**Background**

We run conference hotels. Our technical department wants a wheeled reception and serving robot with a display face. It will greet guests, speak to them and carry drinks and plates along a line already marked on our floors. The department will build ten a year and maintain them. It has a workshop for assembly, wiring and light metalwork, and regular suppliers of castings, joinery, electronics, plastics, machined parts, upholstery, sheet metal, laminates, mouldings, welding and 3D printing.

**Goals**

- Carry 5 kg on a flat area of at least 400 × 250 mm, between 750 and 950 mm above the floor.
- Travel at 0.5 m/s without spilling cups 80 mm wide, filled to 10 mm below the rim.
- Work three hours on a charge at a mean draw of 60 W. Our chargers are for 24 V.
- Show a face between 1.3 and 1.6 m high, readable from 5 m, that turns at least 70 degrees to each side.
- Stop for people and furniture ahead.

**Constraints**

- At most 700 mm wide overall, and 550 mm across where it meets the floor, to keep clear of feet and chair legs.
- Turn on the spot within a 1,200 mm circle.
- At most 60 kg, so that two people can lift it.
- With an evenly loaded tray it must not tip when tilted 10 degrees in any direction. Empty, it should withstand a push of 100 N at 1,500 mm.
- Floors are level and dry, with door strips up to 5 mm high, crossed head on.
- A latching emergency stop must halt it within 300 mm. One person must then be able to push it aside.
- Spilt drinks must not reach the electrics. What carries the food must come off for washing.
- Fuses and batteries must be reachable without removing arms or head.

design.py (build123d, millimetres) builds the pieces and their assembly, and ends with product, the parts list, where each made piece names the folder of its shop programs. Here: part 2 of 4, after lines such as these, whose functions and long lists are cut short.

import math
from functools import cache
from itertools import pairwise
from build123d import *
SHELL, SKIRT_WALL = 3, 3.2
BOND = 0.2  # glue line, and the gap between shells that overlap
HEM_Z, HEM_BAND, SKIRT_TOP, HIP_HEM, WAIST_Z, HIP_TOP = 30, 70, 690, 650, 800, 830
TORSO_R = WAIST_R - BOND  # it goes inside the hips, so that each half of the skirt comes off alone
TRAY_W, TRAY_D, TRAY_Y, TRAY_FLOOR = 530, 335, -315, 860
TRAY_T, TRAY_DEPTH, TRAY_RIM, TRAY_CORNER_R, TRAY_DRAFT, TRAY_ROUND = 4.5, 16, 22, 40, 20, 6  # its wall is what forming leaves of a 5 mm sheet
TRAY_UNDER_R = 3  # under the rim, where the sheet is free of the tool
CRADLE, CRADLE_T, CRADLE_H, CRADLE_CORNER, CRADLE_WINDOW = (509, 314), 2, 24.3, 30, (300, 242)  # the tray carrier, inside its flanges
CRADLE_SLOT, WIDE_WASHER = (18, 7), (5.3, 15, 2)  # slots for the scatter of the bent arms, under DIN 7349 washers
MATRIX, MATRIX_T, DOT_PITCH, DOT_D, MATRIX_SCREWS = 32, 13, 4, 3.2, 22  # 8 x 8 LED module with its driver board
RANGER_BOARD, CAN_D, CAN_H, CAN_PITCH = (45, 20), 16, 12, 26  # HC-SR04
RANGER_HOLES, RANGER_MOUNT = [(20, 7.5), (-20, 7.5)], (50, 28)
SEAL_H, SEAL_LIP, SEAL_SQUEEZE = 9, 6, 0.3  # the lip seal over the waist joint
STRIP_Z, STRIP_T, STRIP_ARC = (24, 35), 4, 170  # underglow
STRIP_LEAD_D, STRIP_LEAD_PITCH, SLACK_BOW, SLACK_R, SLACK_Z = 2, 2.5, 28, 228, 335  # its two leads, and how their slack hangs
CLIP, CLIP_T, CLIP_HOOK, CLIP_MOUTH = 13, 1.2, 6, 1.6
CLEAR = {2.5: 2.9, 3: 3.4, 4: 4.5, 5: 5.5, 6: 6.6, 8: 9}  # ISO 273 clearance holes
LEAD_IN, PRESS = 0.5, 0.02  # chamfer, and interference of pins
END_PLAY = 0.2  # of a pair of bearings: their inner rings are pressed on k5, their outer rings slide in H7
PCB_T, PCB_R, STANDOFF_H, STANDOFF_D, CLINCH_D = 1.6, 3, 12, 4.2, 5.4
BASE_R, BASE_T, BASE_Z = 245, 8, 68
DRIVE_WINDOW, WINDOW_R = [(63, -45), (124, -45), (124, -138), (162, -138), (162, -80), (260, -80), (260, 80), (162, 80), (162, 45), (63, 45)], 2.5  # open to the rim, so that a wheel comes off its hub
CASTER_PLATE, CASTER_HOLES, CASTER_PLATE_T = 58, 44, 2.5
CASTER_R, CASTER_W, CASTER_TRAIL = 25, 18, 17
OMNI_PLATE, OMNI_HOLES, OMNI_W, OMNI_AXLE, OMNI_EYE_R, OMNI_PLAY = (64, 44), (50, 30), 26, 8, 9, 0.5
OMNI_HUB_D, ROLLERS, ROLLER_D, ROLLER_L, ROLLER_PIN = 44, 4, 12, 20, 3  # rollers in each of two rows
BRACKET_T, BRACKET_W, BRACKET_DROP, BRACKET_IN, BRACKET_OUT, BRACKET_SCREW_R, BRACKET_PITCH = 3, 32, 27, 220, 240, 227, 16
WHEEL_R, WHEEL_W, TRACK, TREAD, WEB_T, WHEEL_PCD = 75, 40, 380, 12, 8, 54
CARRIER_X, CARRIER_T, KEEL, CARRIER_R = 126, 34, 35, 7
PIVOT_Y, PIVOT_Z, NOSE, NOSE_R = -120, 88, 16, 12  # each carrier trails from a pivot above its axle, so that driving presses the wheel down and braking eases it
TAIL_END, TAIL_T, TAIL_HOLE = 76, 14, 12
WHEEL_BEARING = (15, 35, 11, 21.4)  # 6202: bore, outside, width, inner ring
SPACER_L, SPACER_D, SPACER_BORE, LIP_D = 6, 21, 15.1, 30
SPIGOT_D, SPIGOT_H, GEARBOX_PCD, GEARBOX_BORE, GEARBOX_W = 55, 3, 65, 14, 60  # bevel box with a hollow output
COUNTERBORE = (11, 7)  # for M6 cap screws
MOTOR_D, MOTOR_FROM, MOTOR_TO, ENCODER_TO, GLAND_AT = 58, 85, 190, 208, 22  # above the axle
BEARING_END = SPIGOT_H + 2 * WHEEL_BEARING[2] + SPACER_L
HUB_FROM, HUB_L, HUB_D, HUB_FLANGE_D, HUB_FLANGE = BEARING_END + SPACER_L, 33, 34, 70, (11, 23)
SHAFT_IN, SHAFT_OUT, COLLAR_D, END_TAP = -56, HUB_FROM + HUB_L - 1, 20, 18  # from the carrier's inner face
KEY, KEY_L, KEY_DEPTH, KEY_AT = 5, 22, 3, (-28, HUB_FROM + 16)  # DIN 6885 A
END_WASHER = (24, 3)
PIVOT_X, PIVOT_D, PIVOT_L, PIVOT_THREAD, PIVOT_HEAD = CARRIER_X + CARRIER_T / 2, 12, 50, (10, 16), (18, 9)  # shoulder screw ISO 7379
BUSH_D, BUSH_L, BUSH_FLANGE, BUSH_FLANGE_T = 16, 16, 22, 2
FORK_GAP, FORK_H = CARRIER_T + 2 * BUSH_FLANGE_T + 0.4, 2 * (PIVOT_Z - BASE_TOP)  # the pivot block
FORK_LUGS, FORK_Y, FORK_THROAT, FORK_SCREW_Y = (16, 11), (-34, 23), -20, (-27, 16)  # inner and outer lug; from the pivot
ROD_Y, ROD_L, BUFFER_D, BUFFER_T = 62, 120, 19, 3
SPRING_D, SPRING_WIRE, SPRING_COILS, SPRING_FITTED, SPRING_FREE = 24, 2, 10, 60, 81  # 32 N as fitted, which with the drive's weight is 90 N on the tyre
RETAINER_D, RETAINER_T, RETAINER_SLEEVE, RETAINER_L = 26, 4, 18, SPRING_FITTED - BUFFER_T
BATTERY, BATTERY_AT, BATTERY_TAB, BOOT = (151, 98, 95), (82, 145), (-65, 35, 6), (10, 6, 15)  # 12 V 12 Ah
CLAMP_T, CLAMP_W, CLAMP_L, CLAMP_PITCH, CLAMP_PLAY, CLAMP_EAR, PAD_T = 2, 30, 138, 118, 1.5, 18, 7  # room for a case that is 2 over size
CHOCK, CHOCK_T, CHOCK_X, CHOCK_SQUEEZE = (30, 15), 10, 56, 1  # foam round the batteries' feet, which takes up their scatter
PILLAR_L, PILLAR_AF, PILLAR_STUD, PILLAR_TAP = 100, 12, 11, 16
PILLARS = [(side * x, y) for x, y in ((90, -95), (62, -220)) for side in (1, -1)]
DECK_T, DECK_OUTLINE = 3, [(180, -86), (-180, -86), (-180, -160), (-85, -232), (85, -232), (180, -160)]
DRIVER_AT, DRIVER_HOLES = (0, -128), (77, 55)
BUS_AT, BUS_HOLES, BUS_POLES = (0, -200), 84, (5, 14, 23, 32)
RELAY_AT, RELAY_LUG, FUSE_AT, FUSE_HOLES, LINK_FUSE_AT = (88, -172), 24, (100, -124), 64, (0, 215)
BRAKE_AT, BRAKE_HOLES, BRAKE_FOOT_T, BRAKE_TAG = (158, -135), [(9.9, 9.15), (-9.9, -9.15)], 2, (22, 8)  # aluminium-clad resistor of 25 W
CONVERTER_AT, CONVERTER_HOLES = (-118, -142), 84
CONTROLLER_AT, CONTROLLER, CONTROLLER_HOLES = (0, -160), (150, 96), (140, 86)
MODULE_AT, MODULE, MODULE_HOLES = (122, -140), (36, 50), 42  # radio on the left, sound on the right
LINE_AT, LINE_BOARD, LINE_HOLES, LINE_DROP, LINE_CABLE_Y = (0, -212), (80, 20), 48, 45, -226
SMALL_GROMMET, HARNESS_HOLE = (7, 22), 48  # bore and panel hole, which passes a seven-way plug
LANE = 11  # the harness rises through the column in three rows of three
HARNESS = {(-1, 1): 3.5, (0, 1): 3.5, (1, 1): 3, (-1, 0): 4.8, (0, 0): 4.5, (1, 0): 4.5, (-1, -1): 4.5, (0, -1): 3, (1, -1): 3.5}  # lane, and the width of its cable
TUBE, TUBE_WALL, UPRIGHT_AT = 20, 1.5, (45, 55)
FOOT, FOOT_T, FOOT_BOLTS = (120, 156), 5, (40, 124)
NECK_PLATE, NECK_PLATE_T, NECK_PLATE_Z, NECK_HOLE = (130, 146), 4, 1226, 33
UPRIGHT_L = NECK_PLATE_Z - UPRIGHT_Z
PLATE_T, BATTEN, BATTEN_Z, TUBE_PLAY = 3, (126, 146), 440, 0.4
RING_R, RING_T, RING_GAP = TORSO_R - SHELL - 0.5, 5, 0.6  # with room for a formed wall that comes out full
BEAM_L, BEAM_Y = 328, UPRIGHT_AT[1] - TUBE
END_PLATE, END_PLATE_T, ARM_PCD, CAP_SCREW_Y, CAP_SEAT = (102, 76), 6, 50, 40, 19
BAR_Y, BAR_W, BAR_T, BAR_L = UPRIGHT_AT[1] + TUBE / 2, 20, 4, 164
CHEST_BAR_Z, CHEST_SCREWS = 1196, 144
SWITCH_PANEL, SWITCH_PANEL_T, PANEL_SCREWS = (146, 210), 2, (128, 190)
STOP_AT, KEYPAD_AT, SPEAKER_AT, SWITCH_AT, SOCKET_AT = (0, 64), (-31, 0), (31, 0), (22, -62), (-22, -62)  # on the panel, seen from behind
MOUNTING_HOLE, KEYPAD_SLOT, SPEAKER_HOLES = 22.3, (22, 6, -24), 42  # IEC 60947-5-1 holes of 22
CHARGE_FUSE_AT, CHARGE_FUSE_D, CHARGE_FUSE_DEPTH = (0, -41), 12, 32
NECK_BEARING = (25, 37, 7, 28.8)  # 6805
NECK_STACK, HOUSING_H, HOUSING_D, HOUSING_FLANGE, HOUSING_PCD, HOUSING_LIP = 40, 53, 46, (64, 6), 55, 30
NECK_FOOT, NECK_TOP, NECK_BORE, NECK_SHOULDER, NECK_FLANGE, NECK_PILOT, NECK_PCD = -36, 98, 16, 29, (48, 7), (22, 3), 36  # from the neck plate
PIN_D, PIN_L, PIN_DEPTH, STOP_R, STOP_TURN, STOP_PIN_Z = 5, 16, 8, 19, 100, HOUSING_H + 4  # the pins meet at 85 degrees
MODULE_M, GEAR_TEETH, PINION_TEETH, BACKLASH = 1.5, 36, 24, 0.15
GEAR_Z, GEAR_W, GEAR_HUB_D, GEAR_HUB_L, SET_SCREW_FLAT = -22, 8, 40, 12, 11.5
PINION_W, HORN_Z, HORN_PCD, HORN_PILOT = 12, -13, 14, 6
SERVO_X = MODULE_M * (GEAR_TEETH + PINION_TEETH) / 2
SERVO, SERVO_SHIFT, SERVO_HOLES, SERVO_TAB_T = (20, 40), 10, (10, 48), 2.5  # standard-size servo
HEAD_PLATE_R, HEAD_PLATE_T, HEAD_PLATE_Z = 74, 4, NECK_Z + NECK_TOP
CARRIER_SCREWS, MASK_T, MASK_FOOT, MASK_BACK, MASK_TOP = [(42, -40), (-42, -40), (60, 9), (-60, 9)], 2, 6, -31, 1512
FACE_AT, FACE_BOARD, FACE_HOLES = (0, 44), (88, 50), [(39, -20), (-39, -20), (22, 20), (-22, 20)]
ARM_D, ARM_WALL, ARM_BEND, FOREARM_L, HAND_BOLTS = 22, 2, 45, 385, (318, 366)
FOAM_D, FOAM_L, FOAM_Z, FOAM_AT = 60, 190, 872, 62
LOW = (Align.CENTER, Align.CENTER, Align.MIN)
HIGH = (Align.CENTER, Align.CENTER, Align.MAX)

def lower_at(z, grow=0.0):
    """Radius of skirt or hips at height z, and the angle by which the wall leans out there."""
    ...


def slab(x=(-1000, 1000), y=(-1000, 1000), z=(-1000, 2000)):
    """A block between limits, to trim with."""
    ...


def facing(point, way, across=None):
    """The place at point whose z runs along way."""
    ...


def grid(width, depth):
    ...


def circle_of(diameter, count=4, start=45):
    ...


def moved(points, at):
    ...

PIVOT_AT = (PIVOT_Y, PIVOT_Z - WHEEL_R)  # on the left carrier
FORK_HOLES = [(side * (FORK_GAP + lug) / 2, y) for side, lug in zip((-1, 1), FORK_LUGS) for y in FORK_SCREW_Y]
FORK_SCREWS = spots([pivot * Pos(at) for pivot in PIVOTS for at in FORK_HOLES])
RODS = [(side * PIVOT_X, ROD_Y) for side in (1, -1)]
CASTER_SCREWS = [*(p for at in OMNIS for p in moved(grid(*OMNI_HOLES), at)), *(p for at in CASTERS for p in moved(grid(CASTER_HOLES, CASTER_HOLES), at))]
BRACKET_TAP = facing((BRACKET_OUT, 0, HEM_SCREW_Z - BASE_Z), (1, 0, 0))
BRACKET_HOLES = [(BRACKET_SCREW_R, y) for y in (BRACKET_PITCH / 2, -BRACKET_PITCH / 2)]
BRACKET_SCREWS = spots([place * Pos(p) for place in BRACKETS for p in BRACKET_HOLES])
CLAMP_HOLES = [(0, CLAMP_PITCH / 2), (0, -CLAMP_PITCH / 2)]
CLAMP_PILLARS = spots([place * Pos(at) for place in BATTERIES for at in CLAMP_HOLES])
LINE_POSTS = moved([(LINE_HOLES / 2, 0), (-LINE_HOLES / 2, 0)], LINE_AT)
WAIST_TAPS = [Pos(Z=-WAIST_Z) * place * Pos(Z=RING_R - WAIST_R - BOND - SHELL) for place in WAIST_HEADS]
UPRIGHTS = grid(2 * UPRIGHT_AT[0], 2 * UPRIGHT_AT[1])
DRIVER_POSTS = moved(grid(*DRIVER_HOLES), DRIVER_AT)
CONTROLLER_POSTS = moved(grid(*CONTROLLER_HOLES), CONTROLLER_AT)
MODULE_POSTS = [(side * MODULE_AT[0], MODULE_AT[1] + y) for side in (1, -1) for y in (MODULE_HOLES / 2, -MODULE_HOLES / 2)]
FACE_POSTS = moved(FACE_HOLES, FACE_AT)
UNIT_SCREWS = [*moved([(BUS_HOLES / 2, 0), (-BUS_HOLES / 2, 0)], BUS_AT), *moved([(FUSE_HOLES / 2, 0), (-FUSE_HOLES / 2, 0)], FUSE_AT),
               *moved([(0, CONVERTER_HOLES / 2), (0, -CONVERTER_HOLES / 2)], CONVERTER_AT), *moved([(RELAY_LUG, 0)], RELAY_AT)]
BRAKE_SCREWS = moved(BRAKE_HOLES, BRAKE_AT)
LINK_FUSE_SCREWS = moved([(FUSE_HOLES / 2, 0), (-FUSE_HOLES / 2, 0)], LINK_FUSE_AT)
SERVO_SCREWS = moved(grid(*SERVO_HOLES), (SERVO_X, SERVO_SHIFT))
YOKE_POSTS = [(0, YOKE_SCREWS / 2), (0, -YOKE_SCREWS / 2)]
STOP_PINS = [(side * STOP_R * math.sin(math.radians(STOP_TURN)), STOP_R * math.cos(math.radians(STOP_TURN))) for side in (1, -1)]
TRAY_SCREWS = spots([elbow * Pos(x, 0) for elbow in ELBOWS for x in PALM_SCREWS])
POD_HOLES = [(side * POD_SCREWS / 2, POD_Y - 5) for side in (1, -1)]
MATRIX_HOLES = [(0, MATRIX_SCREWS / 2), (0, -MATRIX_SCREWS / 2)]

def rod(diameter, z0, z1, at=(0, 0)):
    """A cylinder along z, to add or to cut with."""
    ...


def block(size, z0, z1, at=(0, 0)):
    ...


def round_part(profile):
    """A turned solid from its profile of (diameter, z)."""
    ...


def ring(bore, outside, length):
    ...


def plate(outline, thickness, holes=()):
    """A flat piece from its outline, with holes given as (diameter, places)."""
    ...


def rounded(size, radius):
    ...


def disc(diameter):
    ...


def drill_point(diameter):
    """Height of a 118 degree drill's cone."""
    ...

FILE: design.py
def tray_dish(grow=0.0):
    """The hollow of the tray, which is also the shape of its forming tool; with grow, its underside."""
    spread = grow * math.tan(math.radians(45 - TRAY_DRAFT / 2))
    floor = rounded((TRAY_W - 2 * (TRAY_RIM - spread), TRAY_D - 2 * (TRAY_RIM - spread)), TRAY_CORNER_R - TRAY_RIM + spread)
    with BuildPart() as part:
        extrude(floor.moved(Pos(Z=-grow)), TRAY_DEPTH, taper=-TRAY_DRAFT)
        fillet(part.edges().group_by(Axis.Z)[0], TRAY_ROUND + grow)
        extrude(rounded((TRAY_W + 20, TRAY_D + 20), TRAY_CORNER_R).moved(Pos(Z=TRAY_DEPTH - grow)), TRAY_T + grow)
        seam = part.faces().filter_by(Plane.XY).sort_by(Axis.Z)[1].inner_wires()[0]
        fillet(seam.edges(), TRAY_UNDER_R if grow else TRAY_T + 1)
    return part.part


def make_tray():
    """It has no hole, hangs by its rim in the carrier, and lifts off to be washed."""
    with BuildPart() as part:
        add(tray_dish(TRAY_T))
        add(tray_dish(), mode=Mode.SUBTRACT)
        extrude(rounded((TRAY_W, TRAY_D), TRAY_CORNER_R), 50, both=True, mode=Mode.INTERSECT)
    return part.part


def cradle_floor(flange):
    """The tray carrier's floor, with tabs that reach that far beyond the start of its four bends."""
    flat = [side - 2 * CRADLE_T for side in CRADLE]
    with BuildSketch() as outline:
        RectangleRounded(*(side - 2 * CRADLE_T for side in flat), CRADLE_CORNER / 2)
        Rectangle(flat[0] + 2 * flange, CRADLE[1] - 2 * CRADLE_CORNER)
        Rectangle(CRADLE[0] - 2 * CRADLE_CORNER, flat[1] + 2 * flange)
        RectangleRounded(*CRADLE_WINDOW, CRADLE_CORNER, mode=Mode.SUBTRACT)
        with Locations(*moved(TRAY_SCREWS, (0, -TRAY_Y))):
            SlotOverall(*CRADLE_SLOT, mode=Mode.SUBTRACT)
        with Locations(*moved(POD_HOLES, (0, -TRAY_Y))):
            Circle(CLEAR[4] / 2, mode=Mode.SUBTRACT)
    return outline.sketch


def make_tray_carrier():
    """A frame with four upturned flanges; it ties the hands together and is their lid."""
    t = CRADLE_T
    with BuildPart() as part:
        extrude(cradle_floor(0), t, dir=(0, 0, 1))
        for turn, (span, length) in zip((0, 90, 180, 270), (CRADLE, CRADLE[::-1]) * 2):
            with BuildSketch(Plane.XZ.rotated((0, 0, turn))):
                with Locations((span / 2 - t, 2 * t)):
                    Circle(2 * t)
                    Circle(t, mode=Mode.SUBTRACT)
                    Rectangle(2 * t, 2 * t, align=(Align.MIN, Align.MAX), mode=Mode.INTERSECT)
                with Locations((span / 2, 2 * t)):
                    Rectangle(t, CRADLE_H - 2 * t, align=Align.MIN)
            extrude(amount=length / 2 - CRADLE_CORNER, both=True)
    return part.part


# ---------------------------------------------------------------- Base
def base_outline():
    with BuildSketch() as window:
        Polygon(*DRIVE_WINDOW, align=None)
        fillet(window.vertices(), WINDOW_R)
    with BuildSketch() as outline:
        Circle(BASE_R)
        add([window.sketch, window.sketch.mirror(Plane.YZ)], mode=Mode.SUBTRACT)
        fillet([v for v in outline.vertices() if abs(math.hypot(v.X, v.Y) - BASE_R) < 0.01], 2 * WINDOW_R)
        with Locations((0, LINE_CABLE_Y)):
            Circle(SMALL_GROMMET[1] / 2, mode=Mode.SUBTRACT)
    return outline.sketch


BASE_TAPS = {3: LINE_POSTS, 4: LINK_FUSE_SCREWS, 5: CASTER_SCREWS + BRACKET_SCREWS + FORK_SCREWS, 6: PILLARS + CLAMP_PILLARS, 8: RODS}


def make_base_plate():
    """Steel: its waist between the drives carries both ends, and the centre of mass stays low."""
    return plate(base_outline(), BASE_T, [*BASE_TAPS.items(), (CLEAR[8], grid(*FOOT_BOLTS))])


@cache
def make_skirt_bracket():
    """An angle under the base plate; x is the radius."""
    outer, inner = Vector(BRACKET_OUT, 0), Vector(BRACKET_OUT - BRACKET_T, -BRACKET_T)
    with BuildPart() as part:
        with BuildSketch(Plane.XZ) as section:
            Polygon((BRACKET_IN, 0), (BRACKET_IN, -BRACKET_T), inner, (inner.X, -BRACKET_DROP), (outer.X, -BRACKET_DROP), outer, align=None)
            fillet(section.vertices().sort_by_distance(outer)[0], 2 * BRACKET_T)
            fillet(section.vertices().sort_by_distance(inner)[0], BRACKET_T)
        extrude(amount=BRACKET_W / 2, both=True)
        add([rod(CLEAR[5], -BRACKET_T, 0, at) for at in BRACKET_HOLES], mode=Mode.SUBTRACT)
        with Locations(BRACKET_TAP):
            Cylinder(2, BRACKET_T, align=HIGH, mode=Mode.SUBTRACT)  # M4
    return part.part


def make_battery_clamp():
    """A cross on two pillars, with an ear over each end of the battery."""
    end, t = BATTERY[0] / 2 + CLAMP_PLAY, CLAMP_T
    with BuildPart() as part:
        with BuildSketch(Plane.XZ) as arm:
            with Locations((0, -CLAMP_EAR)):
                Rectangle(2 * (end + t), CLAMP_EAR + t, align=LOW[1:])
                fillet(arm.vertices().group_by(Axis.Y)[-1], 2 * t)
                Rectangle(2 * end, CLAMP_EAR, align=LOW[1:], mode=Mode.SUBTRACT)
            fillet([v for v in arm.vertices() if math.dist((abs(v.X), v.Y), (end, 0)) < 0.01], t)
        extrude(amount=CLAMP_W / 2, both=True)
        add(plate(rounded((CLAMP_W, CLAMP_L), 5), t, [(CLEAR[6], CLAMP_HOLES)]))
    return part.part


def make_battery_pad():
    return plate(rounded((CLAMP_W, BATTERY[1] - 10), 3), PAD_T)


def make_battery_chock():
    return plate(rounded(CHOCK, 3), CHOCK_T)


STUD_PROFILE = [(4.4, -PILLAR_STUD), (6, 0.8 - PILLAR_STUD), (6, -2), (4.6, -2), (4.6, 0)]


def make_deck_pillar():
    """Hexagon bar with an M6 stud below and an M6 hole above."""
    with BuildPart() as part:
        with BuildSketch():
            RegularPolygon(PILLAR_AF / 2, 6, major_radius=False)
        extrude(amount=PILLAR_L)
        add(round_part([(0, 0), (0, -PILLAR_STUD), *STUD_PROFILE]))
        add(tapped_end(6, 5, PILLAR_TAP).moved(Pos(Z=PILLAR_L)), mode=Mode.SUBTRACT)
    return part.part


def tapped_end(size, core, depth):
    """A blind tapped hole from z = 0 downward, with the drill's run-on."""
    return round_part([(0, 0), (size, 0), (size, -depth), (core, -depth), (core, -depth - 4), (0, -depth - 4 - drill_point(core))])


def deck_outline():
    with BuildSketch() as outline:
        Polygon(*DECK_OUTLINE, align=None)
        fillet(outline.vertices(), 10)
    return outline.sketch


def make_lower_deck():
    return plate(deck_outline(), DECK_T, [(CLEAR[6], PILLARS), (STANDOFF_D, DRIVER_POSTS), (CLINCH_D, UNIT_SCREWS), (3, BRAKE_SCREWS)])


def make_upper_deck():
    return plate(deck_outline(), DECK_T, [(CLEAR[6], PILLARS), (STANDOFF_D, CONTROLLER_POSTS + MODULE_POSTS)])


# ---------------------------------------------------------------- Wheel drives; z runs along the axle from the carrier's inner face, y is up
def carrier_outline():
    """The left swing arm: nose, keel round the axle, and tail."""
    nose, under = PIVOT_AT[0] - NOSE, PIVOT_AT[1] - NOSE
    with BuildSketch() as outline:
        Polygon((nose, under), (-KEEL, under), (-KEEL, -KEEL), (KEEL, -KEEL), (KEEL, KEEL - TAIL_T), (TAIL_END, KEEL - TAIL_T), (TAIL_END, KEEL), (nose, KEEL), align=None)
        fillet([v for v in outline.vertices() if abs(abs(v.X) - KEEL) < 0.01], CARRIER_R)
        fillet(outline.vertices().group_by(Axis.X)[0], NOSE_R)
        fillet(outline.vertices().group_by(Axis.X)[-1], 2)
    return outline.sketch


@cache
def make_left_wheel_carrier():
    seat, c = WHEEL_BEARING[1], LEAD_IN
    with BuildPart() as part:
        add(plate(carrier_outline(), CARRIER_T, [(CLEAR[6], circle_of(GEARBOX_PCD)), (BUSH_D, [PIVOT_AT])]))
        add(round_part([(0, 0), (SPIGOT_D + 2 * c, 0), (SPIGOT_D, c), (SPIGOT_D, SPIGOT_H), (seat + 2 * c, SPIGOT_H), (seat, SPIGOT_H + c),
                        (seat, BEARING_END), (LIP_D, BEARING_END), (LIP_D, CARRIER_T), (0, CARRIER_T)]), mode=Mode.SUBTRACT)
        add([rod(COUNTERBORE[0], CARRIER_T - COUNTERBORE[1], CARRIER_T, at) for at in circle_of(GEARBOX_PCD)], mode=Mode.SUBTRACT)
        with Locations(facing((ROD_Y, KEEL, CARRIER_T / 2), (0, 1, 0))):
            Cylinder(TAIL_HOLE / 2, TAIL_T, align=HIGH, mode=Mode.SUBTRACT)
    return part.part


def make_right_wheel_carrier():
    return mirror(make_left_wheel_carrier(), Plane.YZ)


FORK_X = (-FORK_GAP / 2 - FORK_LUGS[0], FORK_GAP / 2 + FORK_LUGS[1])


def fork_outline():
    (x0, x1), (y0, y1), gap = FORK_X, FORK_Y, FORK_GAP / 2
    with BuildSketch() as outline:
        Polygon((x0, y0), (x1, y0), (x1, y1), (gap, y1), (gap, FORK_THROAT), (-gap, FORK_THROAT), (-gap, y1), (x0, y1), align=None)
        fillet(outline.vertices().group_by(Axis.Y)[1], CARRIER_R)
        fillet([v for v in outline.vertices() if min(abs(v.Y - y) for y in FORK_Y) < 0.01], 2)
    return outline.sketch


def make_pivot_block():
    """A fork round the carrier's nose, with x along the pivot; turned over, it serves the other side."""
    with BuildPart() as part:
        extrude(fork_outline(), FORK_H / 2, both=True)
        with Locations(*FORK_HOLES):
            Cylinder(CLEAR[5] / 2, FORK_H, mode=Mode.SUBTRACT)
        with Locations(facing((0, 0, 0), (1, 0, 0))):
            Cylinder(PIVOT_D / 2, FORK_GAP, align=LOW, mode=Mode.SUBTRACT)
            Cylinder(PIVOT_THREAD[0] / 2, FORK_GAP, align=HIGH, mode=Mode.SUBTRACT)  # M10
    return part.part


SHAFT_PROFILE = [(GEARBOX_BORE - 1.02, SHAFT_IN), (GEARBOX_BORE - 0.02, SHAFT_IN + LEAD_IN), (GEARBOX_BORE - 0.02, 0), (COLLAR_D, 0), (COLLAR_D, SPIGOT_H),
                 (WHEEL_BEARING[0] + PRESS / 2, SPIGOT_H), (WHEEL_BEARING[0] + PRESS / 2, BEARING_END + 1), (WHEEL_BEARING[0] - 0.03, BEARING_END + 2),
                 (WHEEL_BEARING[0] - 0.03, SHAFT_OUT - LEAD_IN), (WHEEL_BEARING[0] - 1.03, SHAFT_OUT)]
KEY_SEATS = [(d / 2 - KEY_DEPTH, z) for d, z in zip((GEARBOX_BORE, WHEEL_BEARING[0]), KEY_AT)]


def key_place(floor, z):
    return facing((floor, 0, z), (1, 0, 0), (0, 0, 1))


def make_key():
    with BuildPart() as part:
        with BuildSketch():
            SlotOverall(KEY_L, KEY)
        extrude(amount=KEY)
    return part.part


def make_wheel_shaft():
    with BuildPart() as part:
        add(round_part([(0, SHAFT_IN), *SHAFT_PROFILE, (0, SHAFT_OUT)]))
        add(tapped_end(6, 5, END_TAP).moved(Pos(Z=SHAFT_OUT)), mode=Mode.SUBTRACT)
        add([make_key().moved(key_place(*seat)) for seat in KEY_SEATS], mode=Mode.SUBTRACT)
    return part.part


def make_shaft_spacer():
    return ring(SPACER_BORE, SPACER_D, SPACER_L)


HUB_PROFILE = [(HUB_D, 0), (HUB_D, HUB_FLANGE[0]), (HUB_FLANGE_D, HUB_FLANGE[0]), (HUB_FLANGE_D, HUB_FLANGE[1]), (HUB_D - 0.05, HUB_FLANGE[1]),
               (HUB_D - 0.05, HUB_L - LEAD_IN), (HUB_D - 1.05, HUB_L)]
HUB_KEYWAY = WHEEL_BEARING[0] / 2 + 2.3


def make_wheel_hub():
    with BuildPart() as part:
        add(round_part([(WHEEL_BEARING[0], 0), *HUB_PROFILE, (WHEEL_BEARING[0], HUB_L)]))
        add(slab((0, HUB_KEYWAY), (-KEY / 2, KEY / 2)), mode=Mode.SUBTRACT)
        add([rod(6, *HUB_FLANGE, at) for at in circle_of(WHEEL_PCD)], mode=Mode.SUBTRACT)  # M6
    return part.part


def make_end_washer():
    return plate(disc(END_WASHER[0]), END_WASHER[1], [(CLEAR[6], [(0, 0)])])

RETAINER_PROFILE = [(CLEAR[8], -RETAINER_L), (RETAINER_SLEEVE - 2 * LEAD_IN, -RETAINER_L), (RETAINER_SLEEVE, LEAD_IN - RETAINER_L), (RETAINER_SLEEVE, 0),
                    (RETAINER_D, 0), (RETAINER_D, RETAINER_T), (CLEAR[8], RETAINER_T)]


def make_spring_retainer():
    """Its sleeve guides the spring and is the bump stop: on a flat floor the rod is screwed down until the sleeve meets the buffer, and locked."""
    return round_part(RETAINER_PROFILE)


def make_suspension_spring():
    return ring(SPRING_D - 2 * SPRING_WIRE, SPRING_D, SPRING_FITTED)


def make_rubber_buffer():
    return ring(TAIL_HOLE, BUFFER_D, BUFFER_T)


# ---------------------------------------------------------------- Column
def square_tube(length):
    with BuildPart() as part:
        with BuildSketch():
            RectangleRounded(TUBE, TUBE, 2 * TUBE_WALL)
            RectangleRounded(TUBE - 2 * TUBE_WALL, TUBE - 2 * TUBE_WALL, TUBE_WALL, mode=Mode.SUBTRACT)
        extrude(amount=length)
    return part.part


def make_upright():
    return square_tube(UPRIGHT_L)


def make_shoulder_beam():
    return square_tube(BEAM_L)


def make_foot_plate():
    """The small holes vent the uprights."""
    return plate(rounded(FOOT, 6), FOOT_T, [(CLEAR[8], grid(*FOOT_BOLTS)), (6, UPRIGHTS), (60, [(0, 0)])])


def threaded_on(outline):
    """A plate that the uprights and the harness pass through."""
    with BuildPart() as part:
        add(plate(outline, PLATE_T, [(HARNESS_HOLE, [(0, 0)])]))
        with BuildSketch():
            with Locations(*UPRIGHTS):
                RectangleRounded(TUBE + TUBE_PLAY, TUBE + TUBE_PLAY, 2 * TUBE_WALL)
        extrude(amount=PLATE_T, mode=Mode.SUBTRACT)
    return part.part


def make_batten_plate():
    return threaded_on(rounded(BATTEN, 10))


def make_waist_plate():
    return threaded_on(disc(2 * (RING_R - RING_T - BOND)))


def make_waist_ring():
    """A rolled band, welded shut at +x."""
    with BuildPart() as part:
        add(ring(2 * (RING_R - RING_T), 2 * RING_R, HIP_TOP - WAIST_Z))
        add(slab((0, 200), (-RING_GAP / 2, RING_GAP / 2)), mode=Mode.SUBTRACT)
        with Locations(*WAIST_TAPS):
            Cylinder(2.5, 3 * RING_T, mode=Mode.SUBTRACT)  # M5
    return part.part


END_PLATE_TAPS = {6: circle_of(ARM_PCD), 4: [(CAP_SCREW_Y, 0), (-CAP_SCREW_Y, 0)]}


def make_shoulder_plate():
    return plate(rounded(END_PLATE, 14), END_PLATE_T, [(ARM_D - 2 * ARM_WALL, [(0, 0)]), *END_PLATE_TAPS.items()])


def make_chest_bar():
    return plate(rounded((BAR_L, BAR_W), 4), BAR_T, [(CLEAR[5], [(CHEST_SCREWS / 2, 0), (-CHEST_SCREWS / 2, 0)])])


BACK_BAR_TAPS = [(PANEL_SCREWS[0] / 2, 0), (-PANEL_SCREWS[0] / 2, 0)]


def make_back_bar():
    return plate(rounded((SWITCH_PANEL[0], BAR_W), 4), BAR_T, [(4, BACK_BAR_TAPS)])


NECK_PLATE_TAPS = {4: circle_of(HOUSING_PCD) + YOKE_POSTS, 3: SERVO_SCREWS}


def make_neck_plate():
    with BuildPart() as part:
        add(plate(rounded(NECK_PLATE, 10), NECK_PLATE_T, [(NECK_HOLE, [(0, 0)]), *NECK_PLATE_TAPS.items()]))
        add(block((SERVO[0] + 1, SERVO[1] + 1), 0, NECK_PLATE_T, (SERVO_X, SERVO_SHIFT)), mode=Mode.SUBTRACT)
    return part.part


SPEAKER_SCREWS = moved(grid(SPEAKER_HOLES, SPEAKER_HOLES), SPEAKER_AT)


def make_switch_panel():
    grille = moved([(0, 0), *circle_of(16, 6, 0), *circle_of(32, 12, 0)], SPEAKER_AT)
    with BuildPart() as part:
        add(plate(rounded(SWITCH_PANEL, 8), SWITCH_PANEL_T, [(CLEAR[4], grid(*PANEL_SCREWS)), (MOUNTING_HOLE, [STOP_AT, SWITCH_AT, SOCKET_AT]), (4.5, grille), (CLEAR[3], SPEAKER_SCREWS),
                                                             (CHARGE_FUSE_D + 0.3, [CHARGE_FUSE_AT])]))
        with BuildSketch():
            with Locations((KEYPAD_AT[0], KEYPAD_AT[1] + KEYPAD_SLOT[2])):
                RectangleRounded(*KEYPAD_SLOT[:2], 1)
        extrude(amount=SWITCH_PANEL_T, mode=Mode.SUBTRACT)
    return part.part


# ---------------------------------------------------------------- Neck; z runs from the top of the neck plate
HOUSING_BORE = [(NECK_BEARING[1] + 2 * LEAD_IN, 0), (NECK_BEARING[1], LEAD_IN), (NECK_BEARING[1], NECK_STACK + END_PLAY), (HOUSING_LIP, NECK_STACK + END_PLAY), (HOUSING_LIP, HOUSING_H)]
HOUSING_PROFILE = [(HOUSING_FLANGE[0], 0), (HOUSING_FLANGE[0], HOUSING_FLANGE[1]), (HOUSING_D, HOUSING_FLANGE[1]), (HOUSING_D, HOUSING_H - LEAD_IN), (HOUSING_D - 2 * LEAD_IN, HOUSING_H)]


def make_neck_housing():
    with BuildPart() as part:
        add(round_part(HOUSING_PROFILE + HOUSING_BORE[::-1]))
        add([rod(CLEAR[4], 0, HOUSING_FLANGE[1], at) for at in circle_of(HOUSING_PCD)], mode=Mode.SUBTRACT)
        add([rod(PIN_D - PRESS, HOUSING_H - PIN_DEPTH - 1, HOUSING_H, at) for at in STOP_PINS], mode=Mode.SUBTRACT)
    return part.part


NECK_SPACER = (NECK_HOLE, NECK_BEARING[1] - 0.2, NECK_STACK - 2 * NECK_BEARING[2])
NECK_INNER_SPACER = (NECK_BEARING[0] + 0.1, NECK_BEARING[3], NECK_SPACER[2])


def make_neck_spacer():
    return ring(*NECK_SPACER)


def make_neck_inner_spacer():
    """Between the inner rings, so that no pressing goes through the balls."""
    return ring(*NECK_INNER_SPACER)


NECK_PROFILE = [(NECK_BEARING[0] - 1.03, NECK_FOOT), (NECK_BEARING[0] - 0.03, NECK_FOOT + LEAD_IN), (NECK_BEARING[0] - 0.03, -1), (NECK_BEARING[0] + PRESS / 2, 0), (NECK_BEARING[0] + PRESS / 2, NECK_STACK),
                (NECK_SHOULDER, NECK_STACK), (NECK_SHOULDER, NECK_TOP - NECK_FLANGE[1]), (NECK_FLANGE[0], NECK_TOP - NECK_FLANGE[1]), (NECK_FLANGE[0], NECK_TOP),
                (NECK_PILOT[0], NECK_TOP), (NECK_PILOT[0], NECK_TOP + NECK_PILOT[1] - LEAD_IN), (NECK_PILOT[0] - 2 * LEAD_IN, NECK_TOP + NECK_PILOT[1])]
SET_SCREW_Z = GEAR_Z - GEAR_HUB_L / 2


def make_neck_tube():
    """Hollow for the face cable, with a flat for the gear's set screw and a hole for the stop pin."""
    with BuildPart() as part:
        add(round_part([(NECK_BORE, NECK_FOOT), *NECK_PROFILE, (NECK_BORE, NECK_TOP + NECK_PILOT[1])]))
        add(slab(x=(-20, -SET_SCREW_FLAT), z=(SET_SCREW_Z - 4, SET_SCREW_Z + 4)), mode=Mode.SUBTRACT)
        add([rod(4, NECK_TOP - NECK_FLANGE[1], NECK_TOP, at) for at in circle_of(NECK_PCD)], mode=Mode.SUBTRACT)  # M4
        with Locations(facing((0, 0, STOP_PIN_Z), (0, 1, 0))):
            Cylinder((PIN_D - PRESS) / 2, NECK_SHOULDER, align=LOW, mode=Mode.SUBTRACT)
    return part.part


def gear_outline(teeth):
    """Involute teeth of 20 degrees, the first on +x."""
    pitch = MODULE_M * teeth / 2
    base, tip, root = pitch * math.cos(math.radians(20)), pitch + MODULE_M, pitch - 1.25 * MODULE_M

    def involute(r):
        pressure = math.acos(min(base / r, 1))
        return math.tan(pressure) - pressure

    def flank_point(r, middle, side):
        angle = middle + side * (math.pi / (2 * teeth) - BACKLASH / (2 * pitch) + involute(pitch) - involute(r))
        return r * math.cos(angle), r * math.sin(angle)

    radii = [root + (tip - root) * k / 5 for k in range(6)]
    with BuildSketch() as outline:
        with BuildLine():
            for k in range(teeth):
                middle, following = 2 * math.pi * k / teeth, 2 * math.pi * (k + 1) / teeth
                for side in (-1, 1):
                    Spline([flank_point(r, middle, side) for r in radii])
                RadiusArc(flank_point(tip, middle, -1), flank_point(tip, middle, 1), -tip)
                RadiusArc(flank_point(root, middle, 1), flank_point(root, following, -1), -root)
        make_face()
    return outline.sketch


def make_neck_gear():
    """Its nose bears on the lower bearing's inner ring."""
    with BuildPart() as part:
        extrude(gear_outline(GEAR_TEETH).moved(Pos(Z=GEAR_Z)), GEAR_W, dir=(0, 0, 1))
        add([rod(GEAR_HUB_D, GEAR_Z - GEAR_HUB_L, GEAR_Z), rod(NECK_SHOULDER, GEAR_Z, 0)])
        add(rod(NECK_BEARING[0], NECK_FOOT, 0), mode=Mode.SUBTRACT)
        with Locations(facing((0, 0, SET_SCREW_Z), (-1, 0, 0))):
            Cylinder(2, GEAR_HUB_D, align=LOW, mode=Mode.SUBTRACT)  # M4
    return part.part


HORN_SCREWS = circle_of(HORN_PCD, 2, 90)


def make_neck_pinion():
    return plate(gear_outline(PINION_TEETH), PINION_W, [(HORN_PILOT + 0.1, [(0, 0)]), (CLEAR[3], HORN_SCREWS)])


def make_head_plate():
    return plate(disc(2 * HEAD_PLATE_R), HEAD_PLATE_T, [(NECK_PILOT[0] + 0.3, [(0, 0)]), (CLEAR[4], circle_of(NECK_PCD)), (4, CARRIER_SCREWS), (STANDOFF_D, FACE_POSTS)])


# ---------------------------------------------------------------- Circuit boards, bare
def make_controller_board():
    return plate(rounded(CONTROLLER, PCB_R), PCB_T, [(3.2, grid(*CONTROLLER_HOLES))])


def make_face_board():
    return plate(rounded(FACE_BOARD, PCB_R), PCB_T, [(3.2, FACE_HOLES)])


# ---------------------------------------------------------------- Bought units
GEARBOX_TAP, ENCODER_SCREWS = 11, [(21, 0), (-21, 0)]
MOTOR_END = facing((0, MOTOR_TO, -GEARBOX_W / 2), (0, 1, 0), (1, 0, 0))


def make_gearmotor():
    """Bevel box, planetary stages and motor; the spigot centres it and closes the bearing seat."""
    upright = facing((0, 0, -GEARBOX_W / 2), (0, 1, 0))
    with BuildPart() as part:
        extrude(rounded((80, 80), 14), -GEARBOX_W)
        add([rod(52, 0, MOTOR_FROM).moved(upright), rod(MOTOR_D, MOTOR_FROM, MOTOR_TO).moved(upright), rod(SPIGOT_D - 0.04, 0, SPIGOT_H - END_PLAY)])
        add(rod(10, MOTOR_TO, MOTOR_TO + 6).moved(Pos(Z=-GLAND_AT) * upright))  # gland of the motor's lead
        add([rod(25.2, -GEARBOX_W, 0), rod(40.4, -44, -16), rod(LIP_D, -1, SPIGOT_H)], mode=Mode.SUBTRACT)
        add([*(rod(6, -GEARBOX_TAP, 0, at) for at in circle_of(GEARBOX_PCD)), *(rod(3, -8, 0, at).moved(MOTOR_END) for at in ENCODER_SCREWS)], mode=Mode.SUBTRACT)
    return part.part


def make_gearmotor_output():
    with BuildPart() as part:
        add([rod(25, -GEARBOX_W - 1, -0.2), rod(40, -43.9, -16.1)])
        add([rod(GEARBOX_BORE, -GEARBOX_W - 1, 0), slab((0, GEARBOX_BORE / 2 + 2.3), (-KEY / 2, KEY / 2))], mode=Mode.SUBTRACT)
    return part.part


def make_wheel_encoder():
    """It reads a magnet in the end of the motor's shaft."""
    with BuildPart() as part:
        add(round_part([(0, 0), (32, 0), (32, ENCODER_TO - MOTOR_TO - 2), (28, ENCODER_TO - MOTOR_TO), (0, ENCODER_TO - MOTOR_TO)]))
        add(plate(rounded((50, 12), 5), 3, [(CLEAR[3], ENCODER_SCREWS)]))
    return part.part


def make_wheel_rim():
    rim = 2 * (WHEEL_R - TREAD)
    with BuildPart() as part:
        add(round_part([(HUB_D, -WEB_T / 2), (rim - 12, -WEB_T / 2), (rim - 8, -WHEEL_W / 2), (rim, -WHEEL_W / 2), (rim, WHEEL_W / 2), (rim - 8, WHEEL_W / 2), (rim - 12, WEB_T / 2), (HUB_D, WEB_T / 2)]))
        add([*(rod(CLEAR[6], -WEB_T, WEB_T, at) for at in circle_of(WHEEL_PCD)), *(rod(18, -WEB_T, WEB_T, at) for at in circle_of(90, 8, 22.5))], mode=Mode.SUBTRACT)
    return part.part


def make_tyre():
    with BuildPart() as part:
        Cylinder(WHEEL_R, WHEEL_W)
        fillet(part.edges().filter_by(GeomType.CIRCLE), 6)
        Cylinder(WHEEL_R - TREAD, WHEEL_W, mode=Mode.SUBTRACT)
    return part.part


def make_pivot_bush():
    outside = BUSH_D + 2 * PRESS  # s7, in a reamed seat
    return round_part([(PIVOT_D, BUSH_FLANGE_T), (BUSH_FLANGE, BUSH_FLANGE_T), (BUSH_FLANGE, 0), (outside, 0), (outside, BUSH_FLANGE_T + LEAD_IN - BUSH_L),
                       (BUSH_D - 2 * LEAD_IN, BUSH_FLANGE_T - BUSH_L), (PIVOT_D, BUSH_FLANGE_T - BUSH_L)])


def make_pivot_screw():
    """z = 0 is the end of its shoulder, which is ground to f9."""
    (d, length), (head, height), shoulder = PIVOT_THREAD, PIVOT_HEAD, PIVOT_D - 0.05
    return socket_screw([(0, -length), (d - 2, -length), (d, 1 - length), (d, 0), (shoulder, 0), (shoulder, PIVOT_L), (head, PIVOT_L), (head, PIVOT_L + height), (0, PIVOT_L + height)], 6, PIVOT_L + height)


def make_caster_plate():
    with BuildPart() as part:
        add(plate(rounded((CASTER_PLATE, CASTER_PLATE), 7), CASTER_PLATE_T, [(CLEAR[5], grid(CASTER_HOLES, CASTER_HOLES))]).moved(Pos(Z=BASE_Z - CASTER_PLATE_T)))
        add([rod(38, 60.1, BASE_Z - CASTER_PLATE_T), rod(10, 55, 61), rod(18, 53, 55.9)])
    return part.part


def make_caster_fork():
    with BuildPart() as part:
        with BuildSketch(Plane.YZ):
            Polygon((-15, 56), (CASTER_TRAIL - 7, CASTER_R - 4), (CASTER_TRAIL + 7, CASTER_R - 4), (15, 56), align=None)
            with Locations((CASTER_TRAIL, CASTER_R)):
                Circle(8)
        extrude(amount=CASTER_W / 2 + 3, both=True)
        add(block((CASTER_W + 1, 100), 0, 56), mode=Mode.SUBTRACT)
        add([rod(42, 56, 60), rod(6, -CASTER_W / 2 - 5, CASTER_W / 2 + 5).moved(facing((0, CASTER_TRAIL, CASTER_R), (1, 0, 0)))])
        add(rod(10.1, 55, 61), mode=Mode.SUBTRACT)
    return part.part


def make_caster_wheel():
    with BuildPart() as part:
        Cylinder(CASTER_R, CASTER_W)
        fillet(part.edges().filter_by(GeomType.CIRCLE), 4)
        Cylinder(3.05, CASTER_W, mode=Mode.SUBTRACT)
    return part.part


def make_omni_fork():
    """Plate, legs and axle of a rigid caster."""
    under, gap = BASE_Z - CASTER_PLATE_T, OMNI_W + 2 * OMNI_PLAY
    with BuildPart() as part:
        with BuildSketch(Plane.YZ):
            Polygon((-OMNI_PLATE[1] / 2, under), (-OMNI_EYE_R, CASTER_R), (OMNI_EYE_R, CASTER_R), (OMNI_PLATE[1] / 2, under), align=None)
            with Locations((0, CASTER_R)):
                Circle(OMNI_EYE_R)
        extrude(amount=gap / 2 + CASTER_PLATE_T, both=True)
        add(block((gap, OMNI_PLATE[1]), 0, under), mode=Mode.SUBTRACT)
        add(plate(rounded(OMNI_PLATE, 7), CASTER_PLATE_T, [(CLEAR[5], grid(*OMNI_HOLES))]).moved(Pos(Z=under)))
        with Locations(facing((0, 0, CASTER_R), (1, 0, 0))):
            Cylinder(OMNI_AXLE / 2, gap + 4 * CASTER_PLATE_T)
    return part.part


def omni_roller(grow=0.0):
    """A barrel along x, whose crown lies on the wheel's circle."""
    axis, half = CASTER_R - ROLLER_D / 2, ROLLER_L / 2 + grow
    with BuildPart() as part:
        with BuildSketch():
            Circle(CASTER_R + grow)
            with Locations((0, axis)):
                Rectangle(2 * half, ROLLER_D, align=LOW[1:], mode=Mode.INTERSECT)
        revolve(axis=Axis((0, axis, 0), (1, 0, 0)))
    return part.part


@cache
def make_omni_wheel():
    """The rollers of one row cover the gaps of the other."""
    row = (OMNI_W - ROLLER_D) / 2
    places = [Pos(Z=row if k % 2 else -row) * Rot(Z=k * 180 / ROLLERS) for k in range(2 * ROLLERS)]
    pocket, roller = omni_roller(OMNI_PLAY), omni_roller()
    with BuildPart() as part:
        Cylinder(OMNI_HUB_D / 2, OMNI_W)
        Cylinder(OMNI_AXLE / 2 + 0.05, OMNI_W, mode=Mode.SUBTRACT)
        with Locations(*places):
            add(pocket, mode=Mode.SUBTRACT)
            with Locations(facing((0, CASTER_R - ROLLER_D / 2, 0), (1, 0, 0))):
                Cylinder(ROLLER_PIN / 2, ROLLER_L + 2 * OMNI_PLAY)
            add(roller)
    return part.part


def make_battery():
    with BuildPart() as part:
        extrude(rounded(BATTERY[:2], 4), BATTERY[2])
        add([block((6.3, 0.8), BATTERY[2], BATTERY[2] + BATTERY_TAB[2], (BATTERY_TAB[0], side * BATTERY_TAB[1])) for side in (1, -1)])
    return part.part


def make_terminal_boot():
    with BuildPart() as part:
        extrude(rounded(BOOT[:2], 2), BOOT[2])
        add([block((6.3, 0.8), 0, BATTERY_TAB[2]), rod(3.6, BATTERY_TAB[2], BOOT[2])], mode=Mode.SUBTRACT)
    return part.part


def make_motor_driver():
    with BuildPart() as part:
        add(plate(rounded((DRIVER_HOLES[0] + 8, DRIVER_HOLES[1] + 8), 3), PCB_T, [(3.2, grid(*DRIVER_HOLES))]))
        add([block((17, 10), PCB_T, 14, (x, 24)) for x in (-23, 0, 23)])  # terminals: right motor, supply, left motor
        add([rod(10, PCB_T, 18, (x, 8)) for x in (-6, 6)] + [block((6, 9), PCB_T, 4, (side * x, y)) for side in (1, -1) for x in (20, 29) for y in (6, -8)])
        add(block((17.5, 6), PCB_T, 9, (-18, -25)))  # signal socket
    return part.part


def make_terminal_block():
    with BuildPart() as part:
        add(plate(rounded((BUS_HOLES + 10, 22), 3), 3, [(CLEAR[4], [(BUS_HOLES / 2, 0), (-BUS_HOLES / 2, 0)])]))
        add([block((73, 22), 3, 13), block((2, 22), 13, 20), *(rod(6, 13, 17, (side * x, 0)) for side in (1, -1) for x in BUS_POLES)])
    return part.part


def make_fuse_holder():
    with BuildPart() as part:
        add(plate(rounded((FUSE_HOLES + 10, 18), 3), 3, [(CLEAR[4], [(FUSE_HOLES / 2, 0), (-FUSE_HOLES / 2, 0)])]))
        add([block((48, 18), 3, 14), block((19, 5), 14, 26), *(block((0.8, 6.3), 14, 21, (x, 0)) for x in (-18, 18))])
    return part.part


def make_relay():
    with BuildPart() as part:
        extrude(rounded((28, 28), 2), 26)
        add(plate(rounded((24, 14), 3), 3, [(CLEAR[4], [(4, 0)])]).moved(Pos(RELAY_LUG - 4, 0)))
        add([*(block((6.3, 0.8), 26, 36, (0, y)) for y in (-8, 0, 8)), *(block((0.8, 6.3), 26, 36, (x, 0)) for x in (-8, 8))])
    return part.part


def make_brake_resistor():
    with BuildPart() as part:
        add([block((14, 27), 0, 14), block((3, 2 * BRAKE_TAG[0] + 6), BRAKE_TAG[1] - 2, BRAKE_TAG[1]), *(block((8.2, 8.7), 0, BRAKE_FOOT_T, at) for at in BRAKE_HOLES)])
        add([block((1, 27), 12, 14, (x, 0)) for x in (-4, 0, 4)], mode=Mode.SUBTRACT)
        add([rod(3.2, 0, BRAKE_FOOT_T, at) for at in BRAKE_HOLES], mode=Mode.SUBTRACT)
    return part.part


def make_converter():
    with BuildPart() as part:
        add(plate(rounded((24, CONVERTER_HOLES + 12), 4), 3, [(CLEAR[4], [(0, CONVERTER_HOLES / 2), (0, -CONVERTER_HOLES / 2)])]))
        extrude(rounded((58, 70), 3), 24)
        add([block((3, 70), 18, 24, (x, 0)) for x in range(-12, 13, 6)], mode=Mode.SUBTRACT)
        add([block((9, 20), 24, 30, (x, 0)) for x in (-22, 22)])  # terminals: output, input
    return part.part


def small_module(chip):
    with BuildPart() as part:
        add(plate(rounded(MODULE, 2), PCB_T, [(3.2, [(0, MODULE_HOLES / 2), (0, -MODULE_HOLES / 2)])]))
        add([block(chip, PCB_T, 4.5), *(block((6, 12), PCB_T, 9, (x, 0)) for x in (-14, 14))])
    return part.part


def make_radio_module():
    return small_module((13, 27))


def make_sound_module():
    return small_module((20, 20))


def make_line_sensor():
    with BuildPart() as part:
        add(plate(rounded(LINE_BOARD, 2), PCB_T, [(3.2, [(LINE_HOLES / 2, 0), (-LINE_HOLES / 2, 0)])]))
        add([*(block((6, 10), -7, 0, (x, 0)) for x in range(-32, 33, 16)), block((20, 6), PCB_T, 9, (0, -6))])
    return part.part


def make_sensor_post():
    with BuildPart() as part:
        with BuildSketch():
            RegularPolygon(2.75, 6, major_radius=False)
        extrude(amount=-LINE_DROP)
        add(rod(3, 0, 6))
        add(rod(3, -LINE_DROP, 8 - LINE_DROP), mode=Mode.SUBTRACT)
    return part.part


def make_ranger():
    with BuildPart() as part:
        add(plate(rounded(RANGER_BOARD, 1), PCB_T, [(2.4, RANGER_HOLES)]).moved(Pos(Z=-PCB_T)))
        add([*(rod(CAN_D, 0, CAN_H, (side * CAN_PITCH / 2, 0)) for side in (1, -1)), block((12, 6), -8, -PCB_T)])
        add([rod(CAN_D - 3, CAN_H - 1.5, CAN_H, (side * CAN_PITCH / 2, 0)) for side in (1, -1)], mode=Mode.SUBTRACT)
    return part.part


def make_led_strip():
    """Stuck into the hem, and reaching a little below it."""
    (r0, z0), (r1, z1) = [(lower_at(z, -SKIRT_WALL - BOND / 2)[0], z) for z in STRIP_Z]
    with BuildPart() as part:
        with BuildSketch(Plane.XZ.rotated((0, 0, -90 - STRIP_ARC / 2))):
            Polygon((r0 - STRIP_T, z0), (r0, z0), (r1, z1), (r1 - STRIP_T, z1), align=None)
        revolve(axis=Axis.Z, revolution_arc=STRIP_ARC)
    return part.part


def make_cable_clip():
    """The leads run along x, and are pushed in under the hook from the side."""
    room = STRIP_LEAD_PITCH + STRIP_LEAD_D
    with BuildPart() as part:
        extrude(rounded((CLIP, CLIP), 2), CLIP_T)
        add(block((CLIP_HOOK, room + 2 * CLIP_T), CLIP_T, 2 * CLIP_T + STRIP_LEAD_D))
        add([block((CLIP, room), CLIP_T, CLIP_T + STRIP_LEAD_D), slab(y=(0, CLIP), z=(CLIP_T, CLIP_T + CLIP_MOUTH))], mode=Mode.SUBTRACT)
    return part.part


def make_led_matrix():
    with BuildPart() as part:
        add([block((MATRIX, MATRIX), -MATRIX_T, -0.5), block((15, 6), -MATRIX_T - 6, -MATRIX_T)])
        add([rod(3, -MATRIX_T, 7 - MATRIX_T, at) for at in MATRIX_HOLES], mode=Mode.SUBTRACT)
    return part.part


def lit_dots(lit):
    """The lens of an LED module; lit says which dots shine."""
    places = [((i - 3.5) * DOT_PITCH, (j - 3.5) * DOT_PITCH) for i in range(8) for j in range(8) if lit(i, j)]
    with BuildPart() as part:
        with BuildSketch(Plane.XY.offset(-0.5)):
            with Locations(*places):
                Rectangle(DOT_PITCH, DOT_PITCH)
        extrude(amount=0.5)
        with Locations(*places):
            Cone(DOT_D / 2, DOT_D / 2 - 0.8, 0.2, align=LOW)
    return part.part


def make_eye_leds():
    return lit_dots(lambda i, j: not (i in (0, 7) and j in (0, 7)) and not (i in (3, 4) and j in (3, 4)))


def make_mouth_leds():
    return lit_dots(lambda i, j: not (i == 7 and j in (0, 7)) and not (i < 7 and j in (3, 4)))


def make_neck_servo():
    """Upside down, with its tabs on the neck plate."""
    with BuildPart() as part:
        add(plate(rounded((SERVO[0] - 1, SERVO_HOLES[1] + 7), 2), SERVO_TAB_T, [(CLEAR[3], grid(*SERVO_HOLES))]).moved(Pos(0, SERVO_SHIFT)))
        add(block(SERVO, -8, 31, (0, SERVO_SHIFT)))
        add(rod(6.1, -8, 0), mode=Mode.SUBTRACT)
    return part.part


def make_servo_horn():
    with BuildPart() as part:
        add([rod(20, HORN_Z, HORN_Z + 4.5), rod(HORN_PILOT, HORN_Z - 2, -0.1)])
        add([rod(3, HORN_Z, HORN_Z + 4.5, at) for at in HORN_SCREWS], mode=Mode.SUBTRACT)
    return part.part


def panel_unit(front, depth):
    """A unit for a 22 mm hole, threaded M22 x 1: what shows is a profile of (diameter, z)."""
    return round_part([(0, -depth), (20, -depth), (20, -12), (22, -12), (22, 0), *front])


def make_stop_button():
    return panel_unit([(29, 0), (29, 10), (20, 10), (20, 18), (40, 20), (40, 27), (32, 31), (0, 33)], 42)


def make_main_switch():
    with BuildPart() as part:
        add(panel_unit([(30, 0), (30, 8), (0, 8)], 34))
        add(block((6, 28), 8, 22))
    return part.part


def make_charging_socket():
    return panel_unit([(29, 0), (29, 3), (17, 3), (17, -14), (0, -14)], 26)


def make_socket_cap():
    return round_part([(0, -3), (16, -3), (17, -2), (17, 3), (26, 3), (26, 5), (8, 6), (8, 10), (12, 12), (0, 12)])


def make_charging_fuse_holder():
    d, depth = CHARGE_FUSE_D, CHARGE_FUSE_DEPTH
    with BuildPart() as part:
        add(round_part([(0, -depth), (d - 1, -depth), (d - 1, -12), (d, -12), (d, 0), (d + 3, 0), (d + 3, 3), (d - 1, 3), (d - 1, 6), (0, 6)]))
        add(block((1.2, d), 4.5, 6), mode=Mode.SUBTRACT)
    return part.part


def make_fuse_nut():
    with BuildPart() as part:
        with BuildSketch():
            RegularPolygon(7.5, 6, major_radius=False)
            Circle(CHARGE_FUSE_D / 2, mode=Mode.SUBTRACT)
        extrude(amount=-4)
    return part.part


def make_panel_nut():
    with BuildPart() as part:
        with BuildSketch():
            RegularPolygon(13, 6, major_radius=False)
            Circle(11, mode=Mode.SUBTRACT)
        extrude(amount=-4)
    return part.part


def make_keypad():
    with BuildPart() as part:
        extrude(rounded((51, 64), 3), 3)
        with Locations((0, 0, 3)):
            with GridLocations(15, 14, 3, 4):
                Box(11, 10, 2, align=LOW)
        add(block((KEYPAD_SLOT[0] - 2, KEYPAD_SLOT[1] - 2), -9, 0, (0, KEYPAD_SLOT[2])))
    return part.part


def make_speaker():
    with BuildPart() as part:
        extrude(rounded((50, 50), 4), -4)
        add(round_part([(0, -4), (46, -4), (26, -13), (26, -22), (0, -22)]))
        add([round_part([(0, 0), (44, 0), (14, -8), (0, -6)]), *(rod(3.2, -4, 0, at) for at in grid(SPEAKER_HOLES, SPEAKER_HOLES))], mode=Mode.SUBTRACT)
    return part.part


def make_cable_bush(bore, hole, thickness):
    """Slit on one side: the lead's plug goes through the bare hole, and the bush is laid round the lead afterwards."""
    with BuildPart() as part:
        add(round_part([(bore, 0), (hole - 1, 0), (hole, 0.5), (hole, thickness), (hole + 4, thickness), (hole + 4, thickness + 2), (bore, thickness + 2)]))
        add(slab((0, hole), (-0.1, 0.1)), mode=Mode.SUBTRACT)
    return part.part


def make_waist_seal():
    """Stuck round the torso, it sheds what is spilt over the top edge of the hips."""
    d, lip, z = 2 * TORSO_R, 2 * (TORSO_R + SEAL_LIP), HIP_TOP - SEAL_SQUEEZE
    return round_part([(d, z), (lip, z), (lip, z + 1), (d + 2, z + SEAL_H), (d, z + SEAL_H)])


def make_harness_grommet():
    lip, top = HARNESS_HOLE + 5, PLATE_T + 2
    with BuildPart() as part:
        add(round_part([(0, -2), (lip, -2), (lip, 0), (HARNESS_HOLE, 0), (HARNESS_HOLE, PLATE_T), (lip, PLATE_T), (lip, top), (0, top)]))
        add([rod(d, -2, top, (i * LANE, j * LANE)) for (i, j), d in HARNESS.items()], mode=Mode.SUBTRACT)
    return part.part


def make_arm_foam():
    return ring(ARM_D, FOAM_D, FOAM_L)


# ---------------------------------------------------------------- Standard parts
CAP_HEADS = {3: (5.5, 2.5), 4: (7, 3), 5: (8.5, 4), 6: (10, 5), 8: (13, 6)}  # ISO 4762: head, key
BUTTON_HEADS = {3: (5.7, 1.65, 2), 4: (7.6, 2.2, 2.5), 5: (9.5, 2.75, 3)}  # ISO 7380: head, height, key
LOCK_NUTS = {3: (5.5, 2.4, 4), 5: (8, 4.7, 6.2), 8: (13, 6.8, 9.2)}  # ISO 7040: flats, hexagon, overall


def socket_screw(profile, key, top):
    with BuildPart() as part:
        add(round_part(profile))
        with BuildSketch(Plane.XY.offset(top)):
            RegularPolygon(key / 2, 6, major_radius=False)
        extrude(amount=-key / 2, mode=Mode.SUBTRACT)
    return part.part


@cache
def make_cap_screw(d, length):
    head, key = CAP_HEADS[d]
    return socket_screw([(0, -length), (d - 1, -length), (d, 0.5 - length), (d, 0), (head, 0), (head, 0.9 * d), (0.9 * head, d), (0, d)], key, d)


@cache
def make_button_screw(d, length):
    head, height, key = BUTTON_HEADS[d]
    return socket_screw([(0, -length), (d - 1, -length), (d, 0.5 - length), (d, 0), (head, 0), (head, 0.15 * height), (0.85 * head, 0.55 * height), (0.5 * head, height), (0, height)], key, height)


def make_set_screw(d, length):
    return socket_screw([(0, -length), (d - 1, -length), (d, 0.5 - length), (d, 0), (0, 0)], d / 2, 0)


def make_tapping_screw():
    return round_part([(0, -6.5), (0.4, -6.5), (2.2, -4.7), (2.2, 0), (4.2, 0), (4.2, 1), (2.8, 1.8), (0, 1.8)])


def make_lock_nut(d):
    flats, hexagon, overall = LOCK_NUTS[d]
    with BuildPart() as part:
        with BuildSketch():
            RegularPolygon(flats / 2, 6, major_radius=False)
        extrude(amount=hexagon)
        add(rod(flats - 1, hexagon, overall))
        add(rod(d, 0, overall), mode=Mode.SUBTRACT)
    return part.part


def make_clinch_nut():
    return round_part([(4, -0.9), (CLINCH_D, -0.9), (CLINCH_D, 0), (7.9, 0), (7.9, 2), (4, 2)])


def make_insert(d, length):
    return round_part([(d, 0), (d + 1, 0), (d + 1, -length), (d, -length)])

def make_dowel():
    return round_part([(0, 0), (PIN_D - 1, 0), (PIN_D, 0.5), (PIN_D, PIN_L - 0.5), (PIN_D - 1, PIN_L), (0, PIN_L)])


def make_inner_ring(bore, outside, width, shoulder):
    return ring(bore, shoulder, width)


def make_outer_ring(bore, outside, width, shoulder):
    """With its balls and seals, which stand back from the faces."""
    face = outside - (outside - bore) / 4
    return round_part([(shoulder + 0.1, 0.3), (face, 0.3), (face, 0), (outside, 0), (outside, width), (face, width), (face, width - 0.3), (shoulder + 0.1, width - 0.3)])


# ---------------------------------------------------------------- Helpers for the product
UP, DOWN, FRONT, BACK, LEFT, RIGHT = (0, 0, 1), (0, 0, -1), (0, -1, 0), (0, 1, 0), (1, 0, 0), (-1, 0, 0)


def xyz(vector):
    return [round(v, 3) for v in Vector(vector)]


def spot(place, x=0, y=0, z=0):
    return tuple((place * Pos(x, y, z)).position)


def outward(place):
    return xyz(place.z_axis.direction)


def copies(name, last, first=1):
    return [f"{name}-{k}" for k in range(first, last + 1)]


def share(name, count, k):
    """The k-th lot of count copies."""
    return copies(name, count * (k + 1), count * k + 1)


def put(names, way=None, travel=60):
    names = [names] if isinstance(names, str) else names
    return {"put": names, "from": list(way), "travel": travel} if way else {"put": names}


def made(name, material, finish, **more):
    return {name: {"folder": name.lower().replace(" ", "_"), "material": material, "finish": finish, **more}}


def bought(name, what, finish=None, grams=None, **more):
    return {name: {"bought": what, **({"finish": finish} if finish else {}), **({"grams": grams} if grams else {}), **more}}


def thread(d, pitch, at, z0, z1, male=False):
    return {"male": male, "d": d, "pitch": pitch, "from": [*at, z0], "to": [*at, z1]}


def cable(d, colour, *corners):
    """A cable round its corners: x, y, z, then the body if it is not the base, and the radius if it is wider than usual."""
    points = [Vector(c[:3]) for c in corners]
    bodies = [c[3] if len(c) > 3 else "base" for c in corners]
    ways = [(b - a).normalized() for a, b in pairwise(points)]
    through = [[bodies[0], xyz(points[0]), xyz(ways[0])]]
    for k, (before, after) in enumerate(pairwise(ways), 1):
        radius = corners[k][4] if len(corners[k]) > 4 else 3.3 * d
        reach = max(radius * math.tan(math.radians(before.get_angle(after)) / 2), 1)
        through += [[bodies[k], xyz(points[k] - before * reach), xyz(before)], [bodies[k], xyz(points[k] + after * reach), xyz(after)]]
    return {"d": d, "finish": f"{colour} plastic", "through": [*through, [bodies[-1], xyz(points[-1]), xyz(ways[-1])]]}


def rise(point, z, *more):
    """The corner straight above or below a point."""
    return (point[0], point[1], z, *more)


def jumper(d, colour, start, end, z):
    """Up from one terminal, across at height z, and down on to the other."""
    return cable(d, colour, start, rise(start, z), rise(end, z), end)
